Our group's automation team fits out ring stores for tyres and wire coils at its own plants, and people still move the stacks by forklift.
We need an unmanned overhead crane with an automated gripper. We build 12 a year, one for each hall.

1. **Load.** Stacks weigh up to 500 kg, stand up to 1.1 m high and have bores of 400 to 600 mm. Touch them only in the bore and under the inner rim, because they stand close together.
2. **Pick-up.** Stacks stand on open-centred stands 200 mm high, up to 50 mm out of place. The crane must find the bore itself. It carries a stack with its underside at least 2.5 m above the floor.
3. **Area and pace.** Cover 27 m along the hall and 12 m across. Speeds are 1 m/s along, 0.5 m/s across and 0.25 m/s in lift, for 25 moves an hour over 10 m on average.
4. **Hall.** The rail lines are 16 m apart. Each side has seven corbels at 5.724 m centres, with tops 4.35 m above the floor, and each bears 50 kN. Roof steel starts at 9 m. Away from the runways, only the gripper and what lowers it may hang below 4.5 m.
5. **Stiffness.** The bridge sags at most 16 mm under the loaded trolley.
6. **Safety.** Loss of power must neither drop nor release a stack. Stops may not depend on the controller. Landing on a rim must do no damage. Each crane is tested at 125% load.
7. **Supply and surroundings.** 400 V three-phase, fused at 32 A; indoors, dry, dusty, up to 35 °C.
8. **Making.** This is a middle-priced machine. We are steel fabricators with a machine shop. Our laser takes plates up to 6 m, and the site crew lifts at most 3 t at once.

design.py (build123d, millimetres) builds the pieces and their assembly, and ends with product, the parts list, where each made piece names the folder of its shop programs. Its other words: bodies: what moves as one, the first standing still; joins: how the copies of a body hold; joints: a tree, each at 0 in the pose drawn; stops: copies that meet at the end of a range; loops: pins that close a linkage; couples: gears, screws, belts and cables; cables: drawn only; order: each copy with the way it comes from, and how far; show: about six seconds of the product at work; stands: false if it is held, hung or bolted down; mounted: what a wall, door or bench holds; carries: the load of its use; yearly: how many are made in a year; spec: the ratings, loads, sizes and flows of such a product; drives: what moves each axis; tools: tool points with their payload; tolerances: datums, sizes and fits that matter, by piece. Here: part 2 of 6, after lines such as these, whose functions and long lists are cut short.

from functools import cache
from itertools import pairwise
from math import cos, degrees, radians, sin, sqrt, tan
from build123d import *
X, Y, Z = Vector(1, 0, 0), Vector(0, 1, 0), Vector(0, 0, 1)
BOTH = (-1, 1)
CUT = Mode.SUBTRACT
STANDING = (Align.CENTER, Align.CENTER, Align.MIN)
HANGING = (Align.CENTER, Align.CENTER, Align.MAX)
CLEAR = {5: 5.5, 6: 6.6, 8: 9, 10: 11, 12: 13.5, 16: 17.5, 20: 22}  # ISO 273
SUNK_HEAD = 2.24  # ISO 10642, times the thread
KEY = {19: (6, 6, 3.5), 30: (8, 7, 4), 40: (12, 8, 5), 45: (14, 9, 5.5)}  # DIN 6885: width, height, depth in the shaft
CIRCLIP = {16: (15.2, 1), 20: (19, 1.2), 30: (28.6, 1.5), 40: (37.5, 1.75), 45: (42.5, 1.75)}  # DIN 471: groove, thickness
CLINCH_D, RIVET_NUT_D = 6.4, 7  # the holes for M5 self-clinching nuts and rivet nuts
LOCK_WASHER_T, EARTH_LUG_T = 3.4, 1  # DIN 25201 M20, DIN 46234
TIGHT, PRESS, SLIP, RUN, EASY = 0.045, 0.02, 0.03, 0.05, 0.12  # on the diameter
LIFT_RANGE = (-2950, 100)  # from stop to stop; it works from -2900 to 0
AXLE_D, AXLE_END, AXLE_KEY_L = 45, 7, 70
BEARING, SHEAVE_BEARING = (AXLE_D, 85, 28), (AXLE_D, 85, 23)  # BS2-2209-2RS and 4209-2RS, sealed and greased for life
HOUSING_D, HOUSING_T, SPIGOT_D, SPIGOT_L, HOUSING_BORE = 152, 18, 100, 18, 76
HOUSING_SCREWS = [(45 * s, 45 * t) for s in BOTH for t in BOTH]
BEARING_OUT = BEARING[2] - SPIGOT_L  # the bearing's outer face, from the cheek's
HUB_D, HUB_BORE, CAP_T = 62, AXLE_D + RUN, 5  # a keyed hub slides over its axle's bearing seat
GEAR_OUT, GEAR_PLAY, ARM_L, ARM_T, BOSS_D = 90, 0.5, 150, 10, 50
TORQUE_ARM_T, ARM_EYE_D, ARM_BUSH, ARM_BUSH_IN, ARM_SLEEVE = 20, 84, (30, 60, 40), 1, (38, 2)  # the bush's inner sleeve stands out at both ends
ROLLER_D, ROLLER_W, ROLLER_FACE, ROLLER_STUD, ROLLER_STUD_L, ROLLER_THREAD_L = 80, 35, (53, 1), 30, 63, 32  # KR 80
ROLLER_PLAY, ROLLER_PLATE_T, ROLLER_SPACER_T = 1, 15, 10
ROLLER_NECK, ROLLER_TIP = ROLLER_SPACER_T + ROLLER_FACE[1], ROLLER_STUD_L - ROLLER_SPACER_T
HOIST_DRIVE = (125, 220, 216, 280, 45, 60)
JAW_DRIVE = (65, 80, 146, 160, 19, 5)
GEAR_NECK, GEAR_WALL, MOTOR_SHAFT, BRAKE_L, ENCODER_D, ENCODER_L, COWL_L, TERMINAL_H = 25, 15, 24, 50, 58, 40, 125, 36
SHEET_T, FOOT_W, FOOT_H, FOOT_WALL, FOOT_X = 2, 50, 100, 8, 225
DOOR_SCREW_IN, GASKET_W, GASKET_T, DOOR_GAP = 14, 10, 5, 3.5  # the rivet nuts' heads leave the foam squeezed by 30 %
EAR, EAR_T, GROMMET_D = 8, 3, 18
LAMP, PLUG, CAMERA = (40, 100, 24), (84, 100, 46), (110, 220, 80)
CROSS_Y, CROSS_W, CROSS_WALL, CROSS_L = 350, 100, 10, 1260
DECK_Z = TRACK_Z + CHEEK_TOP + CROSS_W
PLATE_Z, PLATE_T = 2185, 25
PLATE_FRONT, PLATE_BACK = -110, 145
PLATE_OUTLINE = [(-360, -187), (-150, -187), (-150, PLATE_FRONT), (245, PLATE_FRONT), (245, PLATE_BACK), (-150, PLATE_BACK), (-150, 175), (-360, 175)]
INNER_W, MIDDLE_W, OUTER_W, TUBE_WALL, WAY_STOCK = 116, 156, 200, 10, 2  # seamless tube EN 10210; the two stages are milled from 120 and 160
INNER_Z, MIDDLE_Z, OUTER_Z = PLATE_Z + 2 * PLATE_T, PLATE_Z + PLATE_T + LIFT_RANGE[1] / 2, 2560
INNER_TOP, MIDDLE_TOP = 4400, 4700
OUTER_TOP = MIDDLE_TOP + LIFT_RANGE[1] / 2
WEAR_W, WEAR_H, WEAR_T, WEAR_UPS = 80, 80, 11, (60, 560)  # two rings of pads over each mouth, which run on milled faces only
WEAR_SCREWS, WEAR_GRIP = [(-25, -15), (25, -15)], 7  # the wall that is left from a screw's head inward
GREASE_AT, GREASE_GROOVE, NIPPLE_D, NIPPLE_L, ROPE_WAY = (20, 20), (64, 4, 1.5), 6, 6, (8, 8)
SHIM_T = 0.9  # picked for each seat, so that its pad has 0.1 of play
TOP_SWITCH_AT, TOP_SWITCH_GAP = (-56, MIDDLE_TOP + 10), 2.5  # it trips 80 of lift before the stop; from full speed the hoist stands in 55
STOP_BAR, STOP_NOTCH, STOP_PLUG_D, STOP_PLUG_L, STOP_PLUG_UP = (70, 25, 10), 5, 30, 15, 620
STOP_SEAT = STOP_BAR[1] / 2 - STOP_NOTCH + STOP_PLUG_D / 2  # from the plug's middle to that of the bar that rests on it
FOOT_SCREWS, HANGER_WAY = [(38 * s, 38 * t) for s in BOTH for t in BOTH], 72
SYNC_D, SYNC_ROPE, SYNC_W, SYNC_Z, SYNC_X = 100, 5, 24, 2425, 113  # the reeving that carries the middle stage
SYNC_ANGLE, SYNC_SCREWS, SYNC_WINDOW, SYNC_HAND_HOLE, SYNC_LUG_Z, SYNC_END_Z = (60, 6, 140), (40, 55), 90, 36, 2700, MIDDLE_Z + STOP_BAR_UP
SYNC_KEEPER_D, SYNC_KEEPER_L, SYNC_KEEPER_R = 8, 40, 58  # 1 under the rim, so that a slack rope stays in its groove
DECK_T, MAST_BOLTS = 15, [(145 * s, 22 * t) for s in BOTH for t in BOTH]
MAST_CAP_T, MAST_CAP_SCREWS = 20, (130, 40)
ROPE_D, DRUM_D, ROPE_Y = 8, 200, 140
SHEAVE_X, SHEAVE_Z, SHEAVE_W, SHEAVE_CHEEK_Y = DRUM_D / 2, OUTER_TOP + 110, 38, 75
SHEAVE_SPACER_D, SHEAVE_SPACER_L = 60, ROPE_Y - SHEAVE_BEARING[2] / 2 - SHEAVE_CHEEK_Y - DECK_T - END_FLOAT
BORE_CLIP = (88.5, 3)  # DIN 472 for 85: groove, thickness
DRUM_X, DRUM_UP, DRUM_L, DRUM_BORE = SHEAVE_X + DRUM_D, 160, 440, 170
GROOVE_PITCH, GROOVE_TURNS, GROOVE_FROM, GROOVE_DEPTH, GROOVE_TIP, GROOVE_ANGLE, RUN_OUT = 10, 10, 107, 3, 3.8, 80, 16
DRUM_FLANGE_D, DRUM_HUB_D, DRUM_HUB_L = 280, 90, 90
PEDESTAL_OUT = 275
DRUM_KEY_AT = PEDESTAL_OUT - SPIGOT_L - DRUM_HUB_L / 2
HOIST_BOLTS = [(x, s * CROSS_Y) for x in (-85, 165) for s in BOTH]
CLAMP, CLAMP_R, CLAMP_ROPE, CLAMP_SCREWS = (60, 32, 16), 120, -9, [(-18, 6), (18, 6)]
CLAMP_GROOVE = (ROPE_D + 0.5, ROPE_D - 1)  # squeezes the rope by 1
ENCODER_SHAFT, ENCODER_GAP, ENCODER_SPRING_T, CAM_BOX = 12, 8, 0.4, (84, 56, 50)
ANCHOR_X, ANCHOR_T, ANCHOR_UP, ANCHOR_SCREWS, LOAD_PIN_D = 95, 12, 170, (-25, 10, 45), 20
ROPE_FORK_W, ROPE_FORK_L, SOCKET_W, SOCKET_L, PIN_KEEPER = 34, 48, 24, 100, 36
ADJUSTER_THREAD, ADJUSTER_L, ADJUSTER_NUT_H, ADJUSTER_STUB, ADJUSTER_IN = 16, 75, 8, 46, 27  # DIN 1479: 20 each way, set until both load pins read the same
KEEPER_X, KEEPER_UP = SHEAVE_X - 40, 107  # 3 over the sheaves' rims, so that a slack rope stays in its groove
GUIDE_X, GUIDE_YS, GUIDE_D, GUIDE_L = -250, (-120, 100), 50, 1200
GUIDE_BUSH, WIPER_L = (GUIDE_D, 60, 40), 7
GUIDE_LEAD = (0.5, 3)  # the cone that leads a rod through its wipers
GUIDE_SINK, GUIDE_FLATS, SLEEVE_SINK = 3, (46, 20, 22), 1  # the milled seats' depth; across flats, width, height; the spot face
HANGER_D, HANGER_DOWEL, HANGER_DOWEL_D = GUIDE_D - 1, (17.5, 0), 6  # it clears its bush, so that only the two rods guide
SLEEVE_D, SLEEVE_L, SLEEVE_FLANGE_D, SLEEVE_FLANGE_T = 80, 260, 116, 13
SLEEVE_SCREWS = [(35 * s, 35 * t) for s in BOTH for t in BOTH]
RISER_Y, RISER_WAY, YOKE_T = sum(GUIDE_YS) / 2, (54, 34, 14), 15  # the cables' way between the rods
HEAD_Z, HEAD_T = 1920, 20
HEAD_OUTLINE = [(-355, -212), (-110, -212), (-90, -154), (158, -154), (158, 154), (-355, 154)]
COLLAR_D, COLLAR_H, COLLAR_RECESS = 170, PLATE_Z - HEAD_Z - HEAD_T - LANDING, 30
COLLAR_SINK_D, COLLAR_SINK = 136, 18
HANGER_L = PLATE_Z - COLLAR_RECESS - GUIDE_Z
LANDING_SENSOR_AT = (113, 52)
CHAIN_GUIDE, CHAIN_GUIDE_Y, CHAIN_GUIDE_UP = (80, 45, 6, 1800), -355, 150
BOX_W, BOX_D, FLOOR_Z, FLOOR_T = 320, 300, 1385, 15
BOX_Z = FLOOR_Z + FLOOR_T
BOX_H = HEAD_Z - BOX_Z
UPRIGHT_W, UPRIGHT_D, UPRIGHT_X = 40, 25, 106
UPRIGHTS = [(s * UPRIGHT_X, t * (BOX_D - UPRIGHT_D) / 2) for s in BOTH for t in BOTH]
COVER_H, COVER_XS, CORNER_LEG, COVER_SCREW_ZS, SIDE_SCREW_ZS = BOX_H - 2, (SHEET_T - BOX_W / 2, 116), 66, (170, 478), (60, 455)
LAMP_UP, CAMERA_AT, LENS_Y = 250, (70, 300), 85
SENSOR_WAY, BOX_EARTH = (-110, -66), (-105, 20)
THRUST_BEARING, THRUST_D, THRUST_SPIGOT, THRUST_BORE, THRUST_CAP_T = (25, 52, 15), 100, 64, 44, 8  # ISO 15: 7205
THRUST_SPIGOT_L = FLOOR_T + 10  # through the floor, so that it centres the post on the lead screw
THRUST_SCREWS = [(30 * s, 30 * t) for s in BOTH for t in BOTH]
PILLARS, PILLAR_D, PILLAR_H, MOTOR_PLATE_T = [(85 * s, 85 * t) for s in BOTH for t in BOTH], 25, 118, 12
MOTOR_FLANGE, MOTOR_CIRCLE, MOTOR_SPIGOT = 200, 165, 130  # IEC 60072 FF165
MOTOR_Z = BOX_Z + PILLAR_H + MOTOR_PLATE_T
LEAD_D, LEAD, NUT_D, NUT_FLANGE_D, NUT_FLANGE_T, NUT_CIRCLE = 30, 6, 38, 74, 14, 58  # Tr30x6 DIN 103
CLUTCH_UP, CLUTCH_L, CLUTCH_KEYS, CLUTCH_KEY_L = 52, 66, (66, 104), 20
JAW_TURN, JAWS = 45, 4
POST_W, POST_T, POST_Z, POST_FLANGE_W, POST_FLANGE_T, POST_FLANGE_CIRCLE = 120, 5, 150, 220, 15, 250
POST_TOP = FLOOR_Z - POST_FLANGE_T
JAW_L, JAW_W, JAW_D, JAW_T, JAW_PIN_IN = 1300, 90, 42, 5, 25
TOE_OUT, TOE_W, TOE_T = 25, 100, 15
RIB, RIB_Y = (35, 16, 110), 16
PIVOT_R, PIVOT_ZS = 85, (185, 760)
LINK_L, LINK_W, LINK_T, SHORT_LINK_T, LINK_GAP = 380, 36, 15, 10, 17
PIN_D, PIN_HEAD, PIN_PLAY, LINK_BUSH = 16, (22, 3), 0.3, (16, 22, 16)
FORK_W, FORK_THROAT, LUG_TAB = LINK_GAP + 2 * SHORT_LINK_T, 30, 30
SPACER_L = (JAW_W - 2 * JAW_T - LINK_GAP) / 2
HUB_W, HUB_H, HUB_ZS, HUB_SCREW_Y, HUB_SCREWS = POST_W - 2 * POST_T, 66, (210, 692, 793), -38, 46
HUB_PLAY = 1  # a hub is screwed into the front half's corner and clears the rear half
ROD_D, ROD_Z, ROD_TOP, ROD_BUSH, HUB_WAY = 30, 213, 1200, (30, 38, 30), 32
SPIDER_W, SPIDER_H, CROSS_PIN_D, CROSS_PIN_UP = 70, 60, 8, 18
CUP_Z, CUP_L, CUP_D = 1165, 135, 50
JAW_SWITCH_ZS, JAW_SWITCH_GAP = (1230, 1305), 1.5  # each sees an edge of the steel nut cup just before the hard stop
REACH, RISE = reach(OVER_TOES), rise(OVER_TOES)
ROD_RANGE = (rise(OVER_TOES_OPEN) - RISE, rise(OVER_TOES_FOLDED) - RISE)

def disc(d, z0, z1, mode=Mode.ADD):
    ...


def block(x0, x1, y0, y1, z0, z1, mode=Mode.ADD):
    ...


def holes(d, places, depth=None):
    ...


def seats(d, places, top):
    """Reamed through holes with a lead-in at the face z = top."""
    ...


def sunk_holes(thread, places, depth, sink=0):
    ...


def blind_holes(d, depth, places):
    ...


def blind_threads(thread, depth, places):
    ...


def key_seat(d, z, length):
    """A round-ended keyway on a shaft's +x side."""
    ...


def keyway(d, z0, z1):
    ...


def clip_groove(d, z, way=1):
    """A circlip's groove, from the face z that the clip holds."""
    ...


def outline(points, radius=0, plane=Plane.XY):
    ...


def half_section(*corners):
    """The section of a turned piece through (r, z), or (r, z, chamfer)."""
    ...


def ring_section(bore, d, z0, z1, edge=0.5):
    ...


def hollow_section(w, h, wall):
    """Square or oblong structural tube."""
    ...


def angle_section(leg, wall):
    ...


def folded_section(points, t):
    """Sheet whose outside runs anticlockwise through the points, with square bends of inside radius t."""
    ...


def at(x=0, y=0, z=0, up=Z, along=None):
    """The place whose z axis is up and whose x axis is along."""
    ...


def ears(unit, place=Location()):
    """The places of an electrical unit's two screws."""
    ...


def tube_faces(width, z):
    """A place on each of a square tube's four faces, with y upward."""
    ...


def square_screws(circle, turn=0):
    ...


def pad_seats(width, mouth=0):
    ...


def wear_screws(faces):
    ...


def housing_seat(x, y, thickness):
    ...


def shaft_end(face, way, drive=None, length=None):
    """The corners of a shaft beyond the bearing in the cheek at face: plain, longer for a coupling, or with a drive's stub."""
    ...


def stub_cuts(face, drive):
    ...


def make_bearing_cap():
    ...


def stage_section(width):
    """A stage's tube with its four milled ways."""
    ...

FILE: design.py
def guide_holes(width, wall):
    """For the pads' screws and grease nipples, and for the two stop plugs."""
    sunk_holes(8, wear_screws(pad_seats(width)), 2 * TUBE_WALL, wall - WEAR_GRIP)
    holes(NIPPLE_D, [face * Pos(*GREASE_AT) for face in pad_seats(width)], 2 * TUBE_WALL)
    holes(STOP_PLUG_D, tube_faces(width, STOP_PLUG_UP)[1::2], 2 * TUBE_WALL)


@cache
def make_outer_tube():
    with BuildPart() as piece:
        extrude(hollow_section(OUTER_W, OUTER_W, TUBE_WALL), OUTER_TOP - OUTER_Z)
        guide_holes(OUTER_W, TUBE_WALL)
        holes(12, [at(TOP_SWITCH_AT[0], OUTER_W / 2, TOP_SWITCH_AT[1] - OUTER_Z, Y)], 2 * TUBE_WALL)  # M12 x 1
    return piece.part


@cache
def make_middle_tube():
    window = at(MIDDLE_W / 2, 0, SYNC_Z - MIDDLE_Z, X)
    with BuildPart() as piece:
        extrude(stage_section(MIDDLE_W), MIDDLE_TOP - MIDDLE_Z)
        guide_holes(MIDDLE_W, TUBE_WALL - WAY_STOCK)
        holes(SYNC_WINDOW, [window], 2 * TUBE_WALL)  # the stage sheave reaches through
        holes(SYNC_HAND_HOLE, [at(MIDDLE_W / 2, 0, SYNC_END_Z + STOP_BAR[1] + LIFT_RANGE[0] / 2 - MIDDLE_Z, X)], 2 * TUBE_WALL)  # a new stage rope goes in here
        holes(8, [window * Pos(s * SYNC_SCREWS[0], t * SYNC_SCREWS[1]) for s in BOTH for t in BOTH], 2 * TUBE_WALL)
    return piece.part


@cache
def make_inner_tube():
    with BuildPart() as piece:
        extrude(stage_section(INNER_W), INNER_TOP - INNER_Z)
    return piece.part


@cache
def make_column_foot():
    with BuildPart() as piece:
        with BuildSketch():
            RectangleRounded(INNER_W, INNER_W, 2 * TUBE_WALL)
            Circle(HANGER_WAY / 2, mode=CUT)
        extrude(amount=PLATE_T)
        holes(16, FOOT_SCREWS)
    return piece.part


@cache
def make_guide_pad():
    length, width, depth = GREASE_GROOVE
    with BuildPart() as piece:
        Box(WEAR_W, WEAR_H, WEAR_T, align=STANDING)
        with BuildSketch():
            with Locations((0, GREASE_AT[1])):
                SlotOverall(length, width)
        extrude(amount=depth, mode=CUT)
        holes(width - 1, [GREASE_AT])
        holes(8, WEAR_SCREWS)
    return piece.part


@cache
def make_rope_way_pad():  # the stage rope passes through it
    with BuildPart() as piece:
        add(make_guide_pad())
        Box(ROPE_WAY[0], WEAR_H, ROPE_WAY[1], align=STANDING, mode=CUT)
    return piece.part


@cache
def make_pad_shim():
    with BuildPart() as piece:
        with BuildSketch():
            RectangleRounded(WEAR_W, WEAR_H, 3)
        extrude(amount=SHIM_T)
        holes(CLEAR[8], [*WEAR_SCREWS, GREASE_AT])
    return piece.part


@cache
def make_stop_bar():
    with BuildPart() as piece:
        Box(*STOP_BAR, align=STANDING)
        holes(STOP_PLUG_D, [(0, -STOP_SEAT)])
        holes(SYNC_ROPE + 0.5, [at(0, 0, STOP_BAR[2] / 2, Y)])  # one bar holds the stage rope's ferrule
    return piece.part


@cache
def make_stop_plug():  # plug-welded in the wall: 40 MPa of shear if the load runs onto the pair at full speed
    with BuildPart() as piece:
        disc(STOP_PLUG_D, 0, STOP_PLUG_L)
    return piece.part


@cache
def make_stage_sheave():  # it runs on a link pin, so the acetal's play is in the bore
    bore, root, rim, half = (PIN_D + EASY) / 2, (SYNC_D - SYNC_ROPE) / 2, SYNC_D / 2 + 3, SYNC_W / 2
    with BuildPart() as piece:
        revolve(half_section((bore, -half, 0.5), (rim, -half, 1), (rim, -4.5), (root, -2), (root, 2), (rim, 4.5), (rim, half, 1), (bore, half, 0.5)), Axis.Z)
    return piece.part


@cache
def make_sheave_angle():
    leg, wall, length = SYNC_ANGLE
    with BuildPart() as piece:
        extrude(angle_section(leg, wall), length / 2, both=True)
        holes(PIN_D, [at(SYNC_X - MIDDLE_W / 2, 0, 0, -Y)])
        holes(SYNC_KEEPER_D, [at(SYNC_X - MIDDLE_W / 2, 0, s * SYNC_KEEPER_R, -Y) for s in BOTH])
        holes(CLEAR[8], [at(0, SYNC_SCREWS[0] - FORK_W / 2 + wall, s * SYNC_SCREWS[1], -X) for s in BOTH])
    return piece.part


@cache
def make_stage_rope_lug():
    eye = SYNC_X + SYNC_D / 2 - OUTER_W / 2
    with BuildPart() as piece:
        extrude(outline([(0, -40), (eye + 18, -15), (eye + 18, 15), (0, 40)]), ARM_T)
        holes(CLEAR[10], [(eye, 0)])
    return piece.part


@cache
def make_mast_wing():
    end = CROSS_Y + 35
    with BuildPart() as piece:
        extrude(outline([(-end, 0), (end, 0), (end, 30), (70, 300), (-70, 300), (-end, 30)]), DECK_T)
        holes(CLEAR[20], [(x, y + OUTER_Z + WEAR_UPS[1] - DECK_Z - DECK_T) for x, y in (*WEAR_SCREWS, GREASE_AT)])  # for the upper pad's screws and nipple
    return piece.part


@cache
def make_mast_foot():
    with BuildPart() as piece:
        with BuildSketch():
            RectangleRounded(340, 90, 8)
        extrude(amount=DECK_T)
        holes(CLEAR[10], MAST_BOLTS)
    return piece.part


@cache
def make_mast_ear():
    with BuildPart() as piece:
        block(0, 55, -70, 70, 0, MAST_CAP_T)
        holes(12, [(MAST_CAP_SCREWS[0] - OUTER_W / 2, s * MAST_CAP_SCREWS[1]) for s in BOTH])
    return piece.part


CAP_SCREWS = [(s * MAST_CAP_SCREWS[0], t * MAST_CAP_SCREWS[1]) for s in BOTH for t in BOTH]


@cache
def make_mast_cap():
    with BuildPart() as piece:
        with BuildSketch():
            RectangleRounded(OUTER_W + 120, OUTER_W, 8)
            Circle(10, mode=CUT)  # the column breathes here
        extrude(amount=MAST_CAP_T)
        holes(CLEAR[12], CAP_SCREWS)
    return piece.part


@cache
def make_sheave_cheek():
    low = OUTER_TOP + MAST_CAP_T - SHEAVE_Z
    with BuildPart() as piece:
        extrude(outline([(-180, low), (50, low), (50, 50), (-40, 50)]), DECK_T)
        fillet(piece.edges().filter_by(Axis.Z).group_by(Axis.Y)[-1], 40)
        seats(AXLE_D, [(0, 0)], DECK_T)
    return piece.part


# ======== Hoist


@cache
def make_rope_keeper():
    low, end, top = OUTER_TOP + MAST_CAP_T - SHEAVE_Z, ROPE_Y + SHEAVE_W / 2, KEEPER_UP + 25
    with BuildPart() as piece:
        extrude(outline([(-30, low), (30, low), (30, KEEPER_UP), (end, KEEPER_UP), (end, top), (-end, top), (-end, KEEPER_UP), (-30, KEEPER_UP)]), ARM_T)
        fillet(piece.edges().filter_by(Axis.Z).sort_by(Axis.Y)[2:], 6)
    return piece.part


@cache
def make_sheave_axle():
    clip = ROPE_Y + SHEAVE_BEARING[2] / 2
    with BuildPart() as piece:
        revolve(half_section(*shaft_end(clip - BEARING_OUT, -1), *shaft_end(clip - BEARING_OUT, 1)), Axis.Z)
        for s in BOTH:
            clip_groove(AXLE_D, s * clip, s)
    return piece.part


@cache
def make_sheave_spacer():
    with BuildPart() as piece:
        disc(SHEAVE_SPACER_D, 0, SHEAVE_SPACER_L)
        holes(AXLE_D + 1, [(0, 0)])
    return piece.part


SHEAVE_GROOVE_D, SHEAVE_RIM, SHEAVE_FLANK = 8.5, 216, 22.5  # DIN 15061


@cache
def make_rope_sheave():
    seat, half, side, r = (SHEAVE_BEARING[1] - PRESS) / 2, SHEAVE_W / 2, SHEAVE_BEARING[2] / 2, SHEAVE_GROOVE_D / 2
    clip_r, clip_z = BORE_CLIP[0] / 2, side + BORE_CLIP[1] + 0.15
    root, flank = GROOVE_ROOT, radians(SHEAVE_FLANK)
    foot = (root + r - r * sin(flank), r * cos(flank))
    lip = (SHEAVE_RIM / 2 + 1, foot[1] + (SHEAVE_RIM / 2 + 1 - foot[0]) * tan(flank))
    with BuildPart() as piece:
        revolve(half_section((HOUSING_BORE / 2, -half, 1), (SHEAVE_RIM / 2, -half, 3), (SHEAVE_RIM / 2, half, 3), (seat, half, 1), (seat, clip_z),
                             (clip_r, clip_z), (clip_r, side), (seat, side), (seat, -side), (HOUSING_BORE / 2, -side)), Axis.Z)
        with BuildSketch(Plane.XZ):
            with BuildLine():
                ThreePointArc(foot, (root, 0), (foot[0], -foot[1]))
                Polyline((foot[0], -foot[1]), (lip[0], -lip[1]), lip, foot)
            make_face()
        revolve(axis=Axis.Z, mode=CUT)
    return piece.part


@cache
def make_hoist_base():
    with BuildPart() as piece:
        block(-120, 200, -CROSS_Y - 45, CROSS_Y + 45, 0, DECK_T)
        fillet(piece.edges().filter_by(Axis.Z), 10)
        holes(CLEAR[10], HOIST_BOLTS)
    return piece.part


@cache
def make_drum_pedestal():
    with BuildPart() as piece:
        extrude(outline([(-105, -DRUM_UP), (188, -DRUM_UP), (188, 40), (70, 90), (-90, 90)]), DECK_T)
        fillet(piece.edges().filter_by(Axis.Z).sort_by(Axis.Y)[2:], 25)
        housing_seat(0, 0, DECK_T)
    return piece.part


GROOVE_ROOT = (DRUM_D - ROPE_D) / 2


def drum_blank():
    half, crest, relief = DRUM_L / 2, GROOVE_ROOT + GROOVE_DEPTH, GROOVE_ROOT - 0.5
    first, last = GROOVE_FROM + RUN_OUT / 2, GROOVE_FROM + GROOVE_TURNS * GROOVE_PITCH - RUN_OUT / 2
    land = first - RUN_OUT - GROOVE_PITCH
    side = [(DRUM_BORE / 2, half), (relief, half), (relief, last), (crest, last), (crest, first), (relief, first), (relief, land), (crest, land)]
    with BuildPart() as piece:
        revolve(half_section(*side, *[(r, -z) for r, z in reversed(side)]), Axis.Z)
    return piece.part


@cache
def make_drum_shell():  # the rope grooves have straight flanks instead of a round bed
    root, crest = GROOVE_ROOT, GROOVE_ROOT + GROOVE_DEPTH
    mouth = GROOVE_TIP / 2 + (GROOVE_DEPTH + 0.3) * tan(radians(GROOVE_ANGLE / 2))
    with BuildPart() as piece:
        add(drum_blank())
        groove = half_section((root, -GROOVE_TIP / 2), (crest + 0.3, -mouth), (crest + 0.3, mouth), (root, GROOVE_TIP / 2))
        right = sweep(groove, Edge.make_helix(GROOVE_PITCH, GROOVE_PITCH, root), is_frenet=True, mode=Mode.PRIVATE)
        for s, turn in ((1, right), (-1, right.mirror(Plane.XY))):  # one hand for each rope
            for k in range(GROOVE_TURNS):
                with Locations((0, 0, s * (GROOVE_FROM + k * GROOVE_PITCH))):
                    add(turn, mode=CUT, clean=False)
    return piece.part


@cache
def make_drum_flange():
    with BuildPart() as piece:
        disc(DRUM_FLANGE_D, 0, DECK_T)
        holes(DRUM_HUB_D + 0.4, [(0, 0)])
        holes(8, [(x, CLAMP_R + y) for x, y in CLAMP_SCREWS])
    return piece.part


def drum_hub_blank(bore, stock=0):
    lead_in, end = 1 + (HUB_BORE - bore) / 2, DRUM_HUB_L + stock
    with BuildPart() as piece:
        revolve(half_section((bore / 2, 0, lead_in), (DRUM_HUB_D / 2, 0, 1), (DRUM_HUB_D / 2, DRUM_HUB_L - 6, 1), (HUB_D / 2, DRUM_HUB_L - 6),
                             (HUB_D / 2, end, 0.5 + stock), (bore / 2, end, lead_in + stock)), Axis.Z)
    return piece.part


@cache
def make_drum_hub():  # faced after welding, so that the drum goes between its bearings
    with BuildPart() as piece:
        add(drum_hub_blank(HUB_BORE))
        keyway(AXLE_D, 0, DRUM_HUB_L)
    return piece.part


@cache
def make_drum_shaft():
    centre, *far = shaft_end(PEDESTAL_OUT, -1)
    stub, tip = (ENCODER_SHAFT - SLIP) / 2, -PEDESTAL_OUT - HOUSING_T - CAP_T - ENCODER_GAP - 20
    with BuildPart() as piece:
        revolve(half_section((0, tip), (stub, tip, 0.5), (stub, centre[1]), *far, *shaft_end(PEDESTAL_OUT, 1, HOIST_DRIVE)), Axis.Z)
        for s in BOTH:
            clip_groove(AXLE_D, s * (PEDESTAL_OUT + BEARING_OUT), s)
            key_seat(AXLE_D, s * DRUM_KEY_AT, AXLE_KEY_L)
        stub_cuts(PEDESTAL_OUT, HOIST_DRIVE)
    return piece.part


@cache
def make_rope_clamp():
    with BuildPart() as piece:
        Box(*CLAMP, align=STANDING)
        with Locations((0, CLAMP_ROPE)):
            Box(CLAMP[0], *CLAMP_GROOVE, align=STANDING, mode=CUT)
        holes(CLEAR[8], CLAMP_SCREWS)
    return piece.part


DRUM_ENCODER = (36, 52, ENCODER_L)


@cache
def make_encoder_cap():
    with BuildPart() as piece:
        add(make_bearing_cap())
        holes(2 * ENCODER_SHAFT, [(0, 0)])
        holes(5, ears(DRUM_ENCODER))
    return piece.part


# ======== Lifting plate and floating mount


def riser_way(x, y):
    with BuildSketch() as way:
        with Locations((x, y)):
            RectangleRounded(*RISER_WAY)
    extrude(way.sketch, PLATE_T, mode=CUT)


ANCHOR_FACES = [at(-ANCHOR_X, PLATE_FRONT, PLATE_T / 2, -Y), at(ANCHOR_X, PLATE_BACK, PLATE_T / 2, Y, -X)]
GUIDES = [(GUIDE_X, y) for y in GUIDE_YS]


@cache
def make_lifting_plate():
    with BuildPart() as piece:
        extrude(outline(PLATE_OUTLINE, 12), PLATE_T)
        holes(HANGER_WAY, [(0, 0)])
        holes(CLEAR[16], FOOT_SCREWS)
        holes(SLEEVE_FLANGE_D + 2, GUIDES, SLEEVE_SINK)
        with Locations(*[at(x, y, SLEEVE_SINK, -Z) for x, y in GUIDES]):
            CounterSinkHole(SLEEVE_D / 2, SLEEVE_D / 2 + 0.5, counter_sink_angle=90)
        holes(8, [(x + u, y + v) for x, y in GUIDES for u, v in SLEEVE_SCREWS])
        holes(CLEAR[12], [LANDING_SENSOR_AT])
        riser_way(GUIDE_X, RISER_Y)
        blind_threads(10, 24, [face * Pos(x, 0) for face in ANCHOR_FACES for x in ANCHOR_SCREWS])
    return piece.part


@cache
def make_rope_anchor():
    with BuildPart() as piece:
        extrude(outline([(-42, -20), (66, -20), (66, 50), (22, ANCHOR_UP + 28), (-32, ANCHOR_UP + 28)], 16), ANCHOR_T)
        holes(CLEAR[10], [(x, 0) for x in ANCHOR_SCREWS])
        seats(LOAD_PIN_D, [(0, ANCHOR_UP)], ANCHOR_T)
        holes(5, [(0, ANCHOR_UP - PIN_KEEPER)])
    return piece.part


@cache
def make_guide_sleeve():
    seat, way, r, deep = GUIDE_BUSH[1] / 2, GUIDE_D / 2 + 1, (SLEEVE_D - EASY) / 2, GUIDE_BUSH[2] + WIPER_L
    low, flange = -SLEEVE_FLANGE_T, SLEEVE_FLANGE_D / 2
    with BuildPart() as piece:
        revolve(half_section((seat, low, 1), (flange, low, 1), (flange, 0, 0.5), (r, 0), (r, SLEEVE_L, 2), (seat, SLEEVE_L, 1),
                             (seat, SLEEVE_L - deep), (way, SLEEVE_L - deep), (way, low + deep), (seat, low + deep)), Axis.Z)
        holes(CLEAR[8], SLEEVE_SCREWS)
    return piece.part


@cache
def make_guide_rod():
    (across, width, up), (lead, lead_l), r = GUIDE_FLATS, GUIDE_LEAD, GUIDE_D / 2
    with BuildPart() as piece:
        revolve(half_section((0, 0), (r, 0, lead), (r, GUIDE_L - lead_l), (r - lead, GUIDE_L), (0, GUIDE_L)), Axis.Z)
        blind_threads(20, 40, [at(up=-Z), at(z=GUIDE_L)])
        with Locations(*tube_faces(across, up)[::2]):
            Box(GUIDE_D, width, GUIDE_D, align=STANDING, mode=CUT)  # spanner flats
    return piece.part


@cache
def make_rod_yoke():
    with BuildPart() as piece:
        with BuildSketch():
            SlotCenterToCenter(GUIDE_YS[1] - GUIDE_YS[0], CHAIN_GUIDE[0] + 16, rotation=90)
        extrude(amount=YOKE_T)
        holes(CLEAR[20], [(0, y - RISER_Y) for y in GUIDE_YS])
        riser_way(0, 0)
    return piece.part


@cache
def make_hanger_collar():
    seat, way, floor, shoulder = GUIDE_BUSH[1] / 2, GUIDE_D / 2 + 1, COLLAR_H - COLLAR_RECESS, COLLAR_SINK + GUIDE_BUSH[2]
    with BuildPart() as piece:
        revolve(half_section((seat, COLLAR_SINK, 1), (COLLAR_SINK_D / 2, COLLAR_SINK), (COLLAR_SINK_D / 2, 0, 1), (COLLAR_D / 2, 0, 6), (COLLAR_D / 2, COLLAR_H, 1),
                             (HANGER_WAY / 2, COLLAR_H, 1), (HANGER_WAY / 2, floor), (way, floor, 0.5), (way, shoulder), (seat, shoulder)), Axis.Z)
        holes(CLEAR[16], FOOT_SCREWS)
    return piece.part


@cache
def make_hanger():
    r, head, top = HANGER_D / 2, HANGER_WAY / 2 - 2, HANGER_L + 22
    with BuildPart() as piece:
        revolve(half_section((0, 0), (r, 0, 1), (r, HANGER_L), (head, HANGER_L, 0.5), (head, top, 2), (0, top)), Axis.Z)
        blind_threads(20, 40, [at(up=-Z)])
        blind_holes(HANGER_DOWEL_D + 0.1, 11, [at(*HANGER_DOWEL, 0, -Z)])
    return piece.part


HEAD_SEATS = [(HANGER_D + SLIP, (0, 0)), *[(GUIDE_D + SLIP, guide) for guide in GUIDES]]


@cache
def make_head_plate():
    with BuildPart() as piece:
        extrude(outline(HEAD_OUTLINE, 12), HEAD_T)
        holes(CLEAR[20], [(0, 0), *GUIDES])
        for d, (x, y) in HEAD_SEATS:
            with Locations((x, y, HEAD_T)):
                Hole(d / 2, GUIDE_SINK)
                Cone(d / 2, d / 2 + 0.5, 0.5, align=HANGING, mode=CUT)
        holes(HANGER_DOWEL_D, [HANGER_DOWEL])
        holes(CLEAR[12], UPRIGHTS)
        riser_way(GUIDE_X, RISER_Y)
    return piece.part


# ======== Drive box

FLANGE_SCREWS, MOTOR_SCREWS = square_screws(POST_FLANGE_CIRCLE), square_screws(MOTOR_CIRCLE, 45)
NUT_SCREWS = [Rot(0, 0, 60 * k) * Pos(NUT_CIRCLE / 2, 0) for k in range(6)]


@cache
def make_box_floor():
    x, y, (u, v) = BOX_W / 2 - SHEET_T, BOX_D / 2 + 2 * SHEET_T, CAMERA_AT
    with BuildPart() as piece:
        extrude(outline([(-x, -y), (x, -y), (x, y), (u + 62, y), (u + 62, v + 145), (u - 62, v + 145), (u - 62, y), (-x, y)], 8), FLOOR_T)
        seats(THRUST_SPIGOT, [(0, 0)], FLOOR_T)
        holes(8, THRUST_SCREWS)
        holes(16, FLANGE_SCREWS)
        holes(CLEAR[12], UPRIGHTS)
        holes(CLEAR[10], PILLARS)
        holes(GROMMET_D, [SENSOR_WAY])
        holes(42, [(u, v + LENS_Y)])
        holes(5, [*ears(CAMERA, Pos(u, v)), BOX_EARTH])
    return piece.part


@cache
def make_box_upright():
    with BuildPart() as piece:
        Box(UPRIGHT_W, UPRIGHT_D, BOX_H, align=STANDING)
        blind_threads(12, 25, [at(up=-Z), at(z=BOX_H)])
        holes(5, [at(0, 0, z, Y) for z in COVER_SCREW_ZS] + [at(0, 0, z, X) for z in SIDE_SCREW_ZS])
    return piece.part


CORNER_FOLD = [(0, -CORNER_LEG), (0, 0), (-CORNER_LEG, 0)]
OTHER_CORNER_FOLD = [(-x, y) for x, y in reversed(CORNER_FOLD)]
COVER_LOW = (BOX_H - COVER_H) / 2


@cache
def make_corner_cover():
    with BuildPart() as piece:
        extrude(folded_section(CORNER_FOLD, SHEET_T), COVER_H)
        holes(CLEAR[5], [at(UPRIGHT_X - BOX_W / 2, 0, z - COVER_LOW, Y) for z in COVER_SCREW_ZS])
    return piece.part


@cache
def make_mirrored_corner_cover():
    with BuildPart() as piece:
        add(make_corner_cover())
        mirror(about=Plane.YZ, mode=Mode.REPLACE)
    return piece.part


@cache
def make_front_cover():
    with BuildPart() as piece:
        block(*COVER_XS, COVER_LOW, COVER_LOW + COVER_H, 0, SHEET_T)
        fillet(piece.edges().filter_by(Axis.Z), 3)
        holes(CLEAR[5], [(s * UPRIGHT_X, z) for s in BOTH for z in COVER_SCREW_ZS])
    return piece.part


CAMERA_LEAD = (40, 40)  # x and height over the floor


@cache
def make_rear_cover():
    with BuildPart() as piece:
        add(make_front_cover())
        holes(GROMMET_D, [(-CAMERA_LEAD[0], CAMERA_LEAD[1])])
    return piece.part


@cache
def make_side_panel():
    with BuildPart() as piece:
        block(1 - BOX_D / 2, BOX_D / 2 - 1, COVER_LOW, COVER_LOW + COVER_H, 0, SHEET_T)
        fillet(piece.edges().filter_by(Axis.Z), 3)
        holes(CLEAR[5], [(y, z) for _, y in UPRIGHTS[:2] for z in SIDE_SCREW_ZS])
        holes(CLINCH_D, ears(LAMP, Pos(0, LAMP_UP)))
        with BuildSketch():
            with Locations((0, LAMP_UP)):
                RectangleRounded(30, 80, 5)
            with Locations((0, BOX_H - 80), (0, 80)), GridLocations(0, 16, 1, 5):
                SlotOverall(120, 6)  # air for the motor
        extrude(amount=SHEET_T, mode=CUT)
    return piece.part


@cache
def make_thrust_housing():
    seat, top, spigot = THRUST_BEARING[1] / 2, 2 * THRUST_BEARING[2], (THRUST_SPIGOT - EASY) / 2
    with BuildPart() as piece:
        revolve(half_section((THRUST_BORE / 2, -THRUST_SPIGOT_L, 0.5), (spigot, -THRUST_SPIGOT_L, 1), (spigot, 0), (THRUST_D / 2, 0, 0.5), (THRUST_D / 2, top, 0.5),
                             (seat, top, 1), (seat, 0), (THRUST_BORE / 2, 0)), Axis.Z)
        holes(CLEAR[8], THRUST_SCREWS)
    return piece.part


@cache
def make_thrust_cap():
    with BuildPart() as piece:
        disc(THRUST_D + 8, 0, THRUST_CAP_T)
        holes(THRUST_BORE, [(0, 0)])
        holes(CLEAR[8], THRUST_SCREWS)
    return piece.part


@cache
def make_motor_pillar():
    with BuildPart() as piece:
        disc(PILLAR_D, 0, PILLAR_H)
        chamfer(piece.edges().filter_by(GeomType.CIRCLE), 1)
        blind_threads(10, 22, [at(up=-Z), at(z=PILLAR_H)])
    return piece.part


@cache
def make_motor_plate():
    with BuildPart() as piece:
        with BuildSketch():
            RectangleRounded(MOTOR_FLANGE + 4, MOTOR_FLANGE + 4, 16)
        extrude(amount=MOTOR_PLATE_T)
        seats(MOTOR_SPIGOT, [(0, 0)], MOTOR_PLATE_T)
        holes(10, MOTOR_SCREWS)
        holes(CLEAR[10], PILLARS)
    return piece.part


# ======== Gripper

POST_FOLD = [(POST_W / 2, (POST_T - POST_W) / 2), (POST_W / 2, POST_W / 2), (POST_T - POST_W / 2, POST_W / 2)]


def hub_screws(faces):
    return [face * Pos(HUB_SCREW_Y, s * HUB_SCREWS / 2) for face in faces for s in BOTH]


@cache
def make_rear_post_half():  # two folded halves, since a slotted tube is too long for the mill
    stroke = ROD_RANGE[1] - ROD_RANGE[0]
    with BuildPart() as piece:
        extrude(folded_section(POST_FOLD, POST_T), POST_TOP - POST_Z)
        for z in PIVOT_ZS:
            with Locations(*tube_faces(POST_W, z - POST_Z)[:2]):
                Box(LINK_T + 0.3, LUG_TAB + 0.3, 3 * POST_T, mode=CUT)
                with Locations((0, RISE + sum(ROD_RANGE) / 2)):
                    Box(FORK_W + 2, LINK_W + stroke, 3 * POST_T, mode=CUT)  # its ends are the jaws' hard stops
    return piece.part


@cache
def make_front_post_half():
    with BuildPart() as piece:
        add(make_rear_post_half())
        for z in HUB_ZS:
            holes(CLEAR[8], hub_screws(tube_faces(POST_W, z - POST_Z)[:2]), 2 * POST_T)
        holes(12, [at(POST_W / 2, 0, z - POST_Z, X) for z in JAW_SWITCH_ZS], 2 * POST_T)  # M12 x 1
    return piece.part

@cache
def make_post_flange():
    with BuildPart() as piece:
        with BuildSketch():
            RectangleRounded(POST_FLANGE_W, POST_FLANGE_W, 10, rotation=JAW_TURN)
        extrude(amount=POST_FLANGE_T)
        seats(THRUST_SPIGOT, [(0, 0)], POST_FLANGE_T)  # faced and bored after welding, true to the corner that holds the rod's hubs
        holes(CLEAR[16], FLANGE_SCREWS)
    return piece.part


@cache
def make_pivot_lug():
    face = POST_W / 2 - PIVOT_R
    with BuildPart() as piece:
        with BuildSketch():
            with BuildLine():
                nose = CenterArc((0, 0), LINK_W / 2, -70, 140)
                Polyline(nose @ 1, (face, 28), (face, -28), nose @ 0)
            make_face()
            with Locations((face, 0)):
                Rectangle(2 * (POST_T - 1), LUG_TAB)
        extrude(amount=LINK_T)
        seats(LINK_BUSH[1], [(0, 0)], LINK_T)
    return piece.part


@cache
def make_rod_hub():
    with BuildPart() as piece:
        with BuildSketch():
            with Locations((-HUB_PLAY / 2, -HUB_PLAY / 2)):
                RectangleRounded(HUB_W - HUB_PLAY, HUB_W - HUB_PLAY, POST_T + 2)
        extrude(amount=HUB_H / 2, both=True)
        with Locations((0, 0, HUB_H / 2)):
            CounterSinkHole(ROD_BUSH[1] / 2, ROD_BUSH[1] / 2 + 0.5, ROD_BUSH[2], 90)
        holes(HUB_WAY, [(0, 0)])
        blind_threads(8, 18, hub_screws(tube_faces(HUB_W, 0)[2:]))
    return piece.part


CROSS_PIN_ZS = [z + RISE + CROSS_PIN_UP for z in PIVOT_ZS] + [CUP_Z + CROSS_PIN_UP]


@cache
def make_push_rod():
    with BuildPart() as piece:
        disc(ROD_D, 0, ROD_TOP - ROD_Z)
        holes(CROSS_PIN_D, [at(0, 0, z - ROD_Z, X) for z in CROSS_PIN_ZS])
    return piece.part


ROD_SEAT = ROD_D + RUN  # the rod is bright bar as sold


@cache
def make_spider():
    with BuildPart() as piece:
        Box(SPIDER_W, SPIDER_W, SPIDER_H)
        seats(ROD_SEAT, [(0, 0)], SPIDER_H / 2)
        holes(10, [at(up=X), at(up=Y)])
        holes(CROSS_PIN_D, [at(0, 0, CROSS_PIN_UP, X)])
    return piece.part


@cache
def make_nut_cup():
    rim, step, way = NUT_FLANGE_D / 2, CUP_L - 30, (NUT_D + RUN) / 2
    with BuildPart() as piece:
        revolve(half_section((ROD_SEAT / 2, 0, 1), (CUP_D / 2, 0, 1), (CUP_D / 2, step), (rim, step, 1), (rim, CUP_L, 0.5), (way, CUP_L, 1),
                             (way, ROD_TOP - CUP_Z), (ROD_SEAT / 2, ROD_TOP - CUP_Z)), Axis.Z)
        holes(CROSS_PIN_D, [at(0, 0, CROSS_PIN_UP, X)])
        blind_threads(6, 14, [Pos(0, 0, CUP_L) * screw for screw in NUT_SCREWS])
    return piece.part


@cache
def make_slider_fork():
    back = SPIDER_W / 2 - PIVOT_R
    with BuildPart() as piece:
        with BuildSketch():
            Circle(LINK_W / 2)
            Rectangle(-back, LINK_W, align=(Align.MAX, Align.CENTER))
        extrude(amount=FORK_W / 2, both=True)
        seats(PIN_D, [(0, 0)], FORK_W / 2)
        block(-FORK_THROAT, LINK_W, -LINK_W, LINK_W, -LINK_GAP / 2, LINK_GAP / 2, CUT)
        holes(CLEAR[10], [at(up=X)])
    return piece.part


def link(length, thickness, bore, eyes):
    with BuildPart() as piece:
        with BuildSketch():
            SlotCenterPoint((length / 2, 0), (0, 0), LINK_W)
        extrude(amount=thickness)
        seats(bore, [(x, 0) for x in eyes], thickness)
    return piece.part


@cache
def make_long_link():
    return link(LINK_L, LINK_T, LINK_BUSH[1], (0, LINK_L / 2, LINK_L))


@cache
def make_short_link():
    return link(LINK_L / 2, SHORT_LINK_T, PIN_D, (0, LINK_L / 2))


def pin(grip):
    """A headed pin, whose neck is pressed into the outer eye so that the bush turns on it."""
    r, neck, (head, high), end = (PIN_D - SLIP) / 2, (PIN_D + TIGHT) / 2, PIN_HEAD, -grip - 5
    with BuildPart() as piece:
        revolve(half_section((0, end), (r, end, 1), (r, -JAW_T), (neck, 1 - JAW_T), (neck, 0), (head / 2, 0), (head / 2, high, 0.5), (0, high)), Axis.Z)
        clip_groove(PIN_D, -grip - PIN_PLAY, -1)
    return piece.part


@cache
def make_link_pin():
    return pin(FORK_W)


@cache
def make_jaw_pin():
    return pin(JAW_W)


@cache
def make_jaw_spacer():
    with BuildPart() as piece:
        revolve(ring_section(PIN_D + 0.2, LINK_BUSH[1], 0, SPACER_L), Axis.Z)
    return piece.part


JAW_FOLD = [(-JAW_D, -JAW_W / 2), (0, -JAW_W / 2), (0, JAW_W / 2), (-JAW_D, JAW_W / 2)]
TOE_SCREWS = [(-JAW_T - RIB[0] / 2, s * RIB_Y) for s in BOTH]


@cache
def make_jaw():
    with BuildPart() as piece:
        extrude(folded_section(JAW_FOLD, JAW_T), JAW_L)
        holes(PIN_D, [at(-JAW_PIN_IN, 0, z - TOE_T, Y) for z in PIVOT_ZS])
    return piece.part


@cache
def make_toe_rib():
    with BuildPart() as piece:
        Box(*RIB, align=STANDING)
        blind_threads(8, 20, [at(up=-Z)])
    return piece.part


@cache
def make_toe():
    with BuildPart() as piece:
        block(-JAW_D, TOE_OUT, -TOE_W / 2, TOE_W / 2, 0, TOE_T)
        fillet(piece.edges().filter_by(Axis.Z), 8)
        sunk_holes(8, [at(x, y, 0, -Z) for x, y in TOE_SCREWS], TOE_T)
    return piece.part


# ======== Bought: fasteners and machine elements


def shank(d, length):
    revolve(half_section((0, 0), (d / 2, 0), (d / 2, -length, 0.6), (0, -length)), Axis.Z)


def hexagon(across, z0, z1, mode=Mode.ADD):
    with BuildSketch(Plane.XY.offset(z0)) as flats:
        RegularPolygon(across / 2, 6, major_radius=False)
    extrude(flats.sketch, z1 - z0, mode=mode)


@cache
def make_cap_screw(d, length):  # ISO 4762
    head, key = {6: (10, 5), 8: (13, 6), 10: (16, 8), 12: (18, 10), 16: (24, 14)}[d]
    with BuildPart() as piece:
        shank(d, length)
        revolve(half_section((0, 0), (head / 2, 0), (head / 2, d, d / 10), (0, d)), Axis.Z)
        hexagon(key, 0.45 * d, d, CUT)
    return piece.part


@cache
def make_washer_screw(d, length, outside, thickness):  # ISO 10644: a cap screw with its captive washer
    with BuildPart() as piece:
        disc(outside, 0, thickness)
        with Locations((0, 0, thickness)):
            add(make_cap_screw(d, length))
    return piece.part


@cache
def make_hex_bolt(d, length):  # ISO 4017
    across, high = {12: (18, 7.5), 16: (24, 10), 20: (30, 12.5)}[d]
    with BuildPart() as piece:
        shank(d, length)
        hexagon(across, 0, high)
    return piece.part


@cache
def make_button_screw(d, length):  # ISO 7380
    head, key = {5: (9.5, 3), 6: (10.5, 4)}[d]
    with BuildPart() as piece:
        shank(d, length)
        revolve(half_section((0, 0), (head / 2, 0), (head / 2, 0.15 * d), (0.4 * d, 0.55 * d), (0, 0.55 * d)), Axis.Z)
        hexagon(key, 0.22 * d, d, CUT)
    return piece.part


@cache
def make_sunk_screw(d, length):  # ISO 10642
    head = SUNK_HEAD * d / 2
    with BuildPart() as piece:
        revolve(half_section((0, 0), (head, 0), (d / 2, d / 2 - head), (d / 2, -length, d / 10), (0, -length)), Axis.Z)
        hexagon(d / 2 + 1, -0.44 * d, 0, CUT)
    return piece.part


@cache
def make_set_screw(d, length):  # ISO 4026
    with BuildPart() as piece:
        shank(d, length)
        hexagon(d / 2, -d / 2, 0, CUT)
    return piece.part


@cache
def make_clinch_nut():
    with BuildPart() as piece:
        disc(CLINCH_D, -0.9, 0)
        disc(8.7, 0, 2)
        holes(5, [(0, 0)])
    return piece.part


@cache
def make_clinch_stud(length):
    with BuildPart() as piece:
        revolve(half_section((0, 0), (2.5, 0), (2.5, length, 0.6), (0, length)), Axis.Z)
    return piece.part


RIVET_NUT_THREAD = (-5, -14)


@cache
def make_rivet_nut():  # as set
    with BuildPart() as piece:
        disc(13, 0, DOOR_GAP)
        disc(RIVET_NUT_D, -16, 0)
        disc(9.5, -SHEET_T - 1.5, -SHEET_T)
        disc(5.4, RIVET_NUT_THREAD[0], DOOR_GAP, CUT)
        disc(5, RIVET_NUT_THREAD[1], 0, CUT)
    return piece.part


NUTS = {5: (8, 4.7), 6: (10, 5.2), 10: (16, 8.4), 16: (24, 14.8)}  # across flats, height


@cache
def make_nut(d, insert=0):  # ISO 4032, or ISO 7040 with its nylon insert
    across, high = NUTS[d]
    with BuildPart() as piece:
        hexagon(across, 0, high)
        disc(0.88 * across, 0, high + insert)
        holes(d, [(0, 0)])
    return piece.part


@cache
def make_washer(bore, outside, thickness):
    with BuildPart() as piece:
        disc(outside, 0, thickness)
        holes(bore, [(0, 0)])
    return piece.part


EARTH_LUG_END = (22, 0, 3)


@cache
def make_earth_lug():  # DIN 46234
    with BuildPart() as piece:
        disc(10, 0, EARTH_LUG_T)
        block(0, EARTH_LUG_END[0], -2, 2, 0, EARTH_LUG_T)
        with Locations(at(*EARTH_LUG_END, X)):
            Cylinder(2.8, 10, align=HANGING)
        holes(5.3, [(0, 0)])
    return piece.part


@cache
def make_dowel(d, length):  # ISO 2338
    with BuildPart() as piece:
        disc(d, 0, length)
        chamfer(piece.edges().filter_by(GeomType.CIRCLE), d / 10)
    return piece.part


@cache
def make_key(d, length):  # DIN 6885 A
    with BuildPart() as piece:
        with BuildSketch():
            SlotOverall(length, KEY[d][0], rotation=90)
        extrude(amount=KEY[d][1])
    return piece.part


def open_ring(bore, outside, thickness):
    with BuildPart() as piece:
        disc(outside, 0, thickness)
        disc(bore, 0, thickness, CUT)
        block(0, outside, -bore / 12, bore / 12, 0, thickness, CUT)
    return piece.part


@cache
def make_circlip(d):  # DIN 471
    return open_ring(CIRCLIP[d][0], 1.12 * d + 2.5, CIRCLIP[d][1])


@cache
def make_bore_circlip():  # DIN 472
    return open_ring(HOUSING_BORE, *BORE_CLIP)


def raceway(r, z0, z1):
    """Where a bearing's two rings part: the rolling elements count with the inner one."""
    step = (z1 - z0) / 5
    return [(r, z0), (r, z0 + step), (r + step / 1.5, z0 + step), (r + step / 1.5, z1 - step), (r, z1 - step), (r, z1)]


def outer_raceway(r, z0, z1):
    return [(x + 0.04, z + shift) for (x, z), shift in zip(raceway(r, z0, z1), (0, -0.04, -0.04, 0.04, 0.04, 0))]


@cache
def make_inner_ring(bore, outside, width):
    with BuildPart() as piece:
        revolve(half_section((bore / 2, 0, 1), *raceway((bore + outside) / 4, 0, width), (bore / 2, width, 1)), Axis.Z)
    return piece.part


@cache
def make_outer_ring(bore, outside, width):
    with BuildPart() as piece:
        revolve(half_section((outside / 2, 0, 1), *outer_raceway((bore + outside) / 4, 0, width), (outside / 2, width, 1)), Axis.Z)
    return piece.part


@cache
def make_bush(bore, outside, length, play=RUN):  # ISO 2795: s7 outside, and a running fit inside when fitted
    with BuildPart() as piece:
        revolve(ring_section(bore + play, outside + TIGHT, 0, length), Axis.Z)
    return piece.part


@cache
def make_arm_bush():
    (bore, outside, length), (sleeve, proud) = ARM_BUSH, ARM_SLEEVE
    with BuildPart() as piece:
        revolve(ring_section(bore, outside + TIGHT, 0, length, 1), Axis.Z)
        revolve(ring_section(bore, sleeve, -proud, length + proud), Axis.Z)
    return piece.part


@cache
def make_grease_nipple():
    r = (NIPPLE_D + TIGHT) / 2
    with BuildPart() as piece:
        revolve(half_section((0, -NIPPLE_L), (r, -NIPPLE_L, 0.5), (r, 0), (2.2, 0), (1, -1), (0, -1)), Axis.Z)
    return piece.part


@cache
def make_roller_stud():
    r, face, low = ROLLER_STUD / 2, ROLLER_FACE[0] / 2, -ROLLER_NECK - ROLLER_W
    end = low - ROLLER_FACE[1]
    with BuildPart() as piece:
        revolve(half_section((0, end), (face, end), *raceway(face, low, -ROLLER_NECK)[1:-1], (face, -ROLLER_SPACER_T), (r, -ROLLER_SPACER_T),
                             (r, ROLLER_TIP, 1), (0, ROLLER_TIP)), Axis.Z)
        hexagon(14, end, end + 8, CUT)
    return piece.part


@cache
def make_roller_ring():
    low = -ROLLER_NECK - ROLLER_W
    with BuildPart() as piece:
        revolve(half_section((ROLLER_D / 2, low, 1), *outer_raceway(ROLLER_FACE[0] / 2, low, -ROLLER_NECK), (ROLLER_D / 2, -ROLLER_NECK, 1)), Axis.Z)
    return piece.part


@cache
def make_roller_nut():
    with BuildPart() as piece:
        hexagon(46, 0, 15)
        holes(ROLLER_STUD, [(0, 0)])
    return piece.part


@cache
def make_buffer(d, length):
    with BuildPart() as piece:
        disc(d, 0, length)
        fillet(piece.edges().sort_by(Axis.Z)[-1], 15)
        shank(12, 16)
    return piece.part


@cache
def make_lead_screw():
    r, seat, stub, low, top = LEAD_D / 2, THRUST_BEARING[0] / 2, JAW_DRIVE[4] / 2, ROD_TOP + 15 - BOX_Z, CLUTCH_UP + 28
    with BuildPart() as piece:
        revolve(half_section((0, low), (r, low, 3), (r, -15), (r + 2, -15), (r + 2, 0), (seat, 0), (seat, CLUTCH_UP, 1), (stub, CLUTCH_UP), (stub, top, 1), (0, top)), Axis.Z)
        key_seat(JAW_DRIVE[4], CLUTCH_KEYS[0], CLUTCH_KEY_L)
    return piece.part


@cache
def make_lead_nut():
    with BuildPart() as piece:
        disc(NUT_FLANGE_D, 0, NUT_FLANGE_T)
        disc(NUT_D, -32, 0)
        holes(LEAD_D + 0.1, [(0, 0)])
        holes(CLEAR[6], NUT_SCREWS)
    return piece.part


LOCKNUT_H = 10.5


@cache
def make_locknut():
    with BuildPart() as piece:
        revolve(ring_section(THRUST_BEARING[0], 38, 0, LOCKNUT_H), Axis.Z)
        with PolarLocations(19, 4):
            Box(4, 5, 2 * LOCKNUT_H, mode=CUT)
    return piece.part


@cache
def make_claw_coupling():
    with BuildPart() as piece:
        revolve(ring_section(JAW_DRIVE[4], 41, 0, CLUTCH_L), Axis.Z)
        revolve(ring_section(38, 50, 25, CLUTCH_L - 25), Axis.Z, mode=CUT)
        keyway(JAW_DRIVE[4], 0, CLUTCH_L)
    return piece.part


@cache
def make_rope_fork():
    with BuildPart() as piece:
        extrude(outline([(-22, -22), (22, -22), (22, 25), (15, ROPE_FORK_L), (-15, ROPE_FORK_L), (-22, 25)], 8, Plane.XZ), ROPE_FORK_W / 2, both=True)
        block(-40, 40, -ANCHOR_T / 2 - 0.5, ANCHOR_T / 2 + 0.5, -30, 33, CUT)
        holes(LOAD_PIN_D, [at(up=Y)])
        disc(ADJUSTER_THREAD, ROPE_FORK_L, ROPE_FORK_L + ADJUSTER_STUB)
    return piece.part


@cache
def make_adjuster_nut(length):
    with BuildPart() as piece:
        hexagon(NUTS[ADJUSTER_THREAD][0], 0, length)
        holes(ADJUSTER_THREAD, [(0, 0)])
    return piece.part


@cache
def make_wedge_socket():  # EN 13411-7
    with BuildPart() as piece:
        extrude(outline([(-15, 0), (15, 0), (26, 35), (12, SOCKET_L), (-12, SOCKET_L), (-26, 35)], 6, Plane.XZ), SOCKET_W / 2, both=True)
        shank(ADJUSTER_THREAD, ADJUSTER_STUB)
        holes(ROPE_D + 1, [(0, 0, SOCKET_L)], 60)
    return piece.part


@cache
def make_load_pin():
    with BuildPart() as piece:
        shank(LOAD_PIN_D - SLIP, ROPE_FORK_W + 5)
        disc(28, 0, 16)
        clip_groove(LOAD_PIN_D, -ROPE_FORK_W - PIN_PLAY, -1)
        block(-8, 8, -PIN_KEEPER - 7, 0, 0, EAR_T)  # its keeper holds the measuring direction upright
        block(-8, 8, -PIN_KEEPER - 7, 7 - PIN_KEEPER, (ANCHOR_T - ROPE_FORK_W) / 2, 0)
        holes(CLEAR[5], [(0, -PIN_KEEPER)])
    return piece.part


ROPE_TERMINAL, FERRULE_L = (-70, -25, 35), 15  # the terminal's mouth, and where its thread starts and ends


@cache
def make_rope_terminal():
    with BuildPart() as piece:
        hexagon(14, *ROPE_TERMINAL[:2])
        disc(10, *ROPE_TERMINAL[1:])
    return piece.part


# ======== Bought: gearmotors


@cache
def make_gear_case(drive):
    half, width, _, _, bore, _ = drive
    with BuildPart() as piece:
        block(-half, half + GEAR_NECK, -half, half, 0, width)
        fillet(piece.edges().filter_by(Axis.Z).group_by(Axis.X)[0], 0.45 * half)
        with Locations((GEAR_NECK / 2, 0, width / 2)), GridLocations(0.4 * half, 2 * half, 3, 2):
            Box(0.3 * half, 12, width - 30, mode=CUT)  # ribs
        disc(2 * half - 30, width - 5, width, CUT)
        disc(bore + 44, width - 5, width)
        disc(2 * (half - GEAR_WALL) + 4, 32, width - 32, CUT)
        holes(bore + 20.1, [(0, 0)])
        holes(MOTOR_SHAFT + 0.1, [at(half, 0, width / 2, X)], 2 * GEAR_NECK)
        holes(12, HOUSING_SCREWS, 22)
    return piece.part


@cache
def make_gear_output(drive):
    half, width, _, _, bore, _ = drive
    with BuildPart() as piece:
        disc(bore + 20, 0, width)
        disc(bore + 34, 32.05, width - 32.05)
        disc(2 * (half - GEAR_WALL), width / 2 - 16, width / 2 + 16)
        holes(bore, [(0, 0)])
        chamfer(piece.edges().filter_by(GeomType.CIRCLE).group_by(Axis.Z)[0], 1)
        keyway(bore, 0, width)
    return piece.part


@cache
def make_inline_case():
    half, length, _, _, shaft, _ = JAW_DRIVE
    with BuildPart() as piece:
        disc(MOTOR_SPIGOT - SLIP, -3.5, 0)
        disc(MOTOR_FLANGE, 0, MOTOR_PLATE_T)
        disc(2 * half, 0, length)
        disc(2 * (half - GEAR_WALL) + 4, 25, length - GEAR_WALL, CUT)
        holes(shaft + 0.1, [(0, 0)])
        disc(MOTOR_SHAFT + 0.1, 30, length, CUT)
        holes(CLEAR[10], MOTOR_SCREWS)
    return piece.part


@cache
def make_inline_output():
    half, length, _, _, shaft, _ = JAW_DRIVE
    with BuildPart() as piece:
        shank(shaft, 40)
        disc(shaft, 0, 30)
        disc(2 * (half - GEAR_WALL), 25.05, length - GEAR_WALL - 0.05)
        key_seat(shaft, BOX_Z + CLUTCH_KEYS[1] - MOTOR_Z, CLUTCH_KEY_L)
    return piece.part


def motor_socket(drive):
    """Where the hybrid cable plugs into a motor's terminal box; it comes from +z."""
    return drive[2] / 2 + TERMINAL_H / 2, 0, 125


@cache
def make_motor_stator(drive):
    _, _, d, length, _, _ = drive
    with BuildPart() as piece:
        disc(d - 20, 0, length)
        with PolarLocations(d / 2 - 7, 20):
            Box(12, 4, length, align=STANDING)  # fins
        disc(d, 0, 14)
        disc(d, length - 14, length + COWL_L)
        fillet(piece.edges().sort_by(Axis.Z)[-1], 6)
        disc(d - 6, length, length + COWL_L - 3, CUT)
        with Locations((0, 0, length + COWL_L)), PolarLocations(0.28 * d, 10):
            Box(0.25 * d, 7, 8, mode=CUT)  # fan grille
        block(d / 2 - 20, d / 2 + TERMINAL_H, -45, 45, 20, 110)
        with Locations(motor_socket(drive)):
            Cylinder(13, 15, align=HANGING)
        disc(0.5 * d + 1, 25, length - 25, CUT)
        disc(MOTOR_SHAFT + 0.1, 0, length, CUT)
    return piece.part
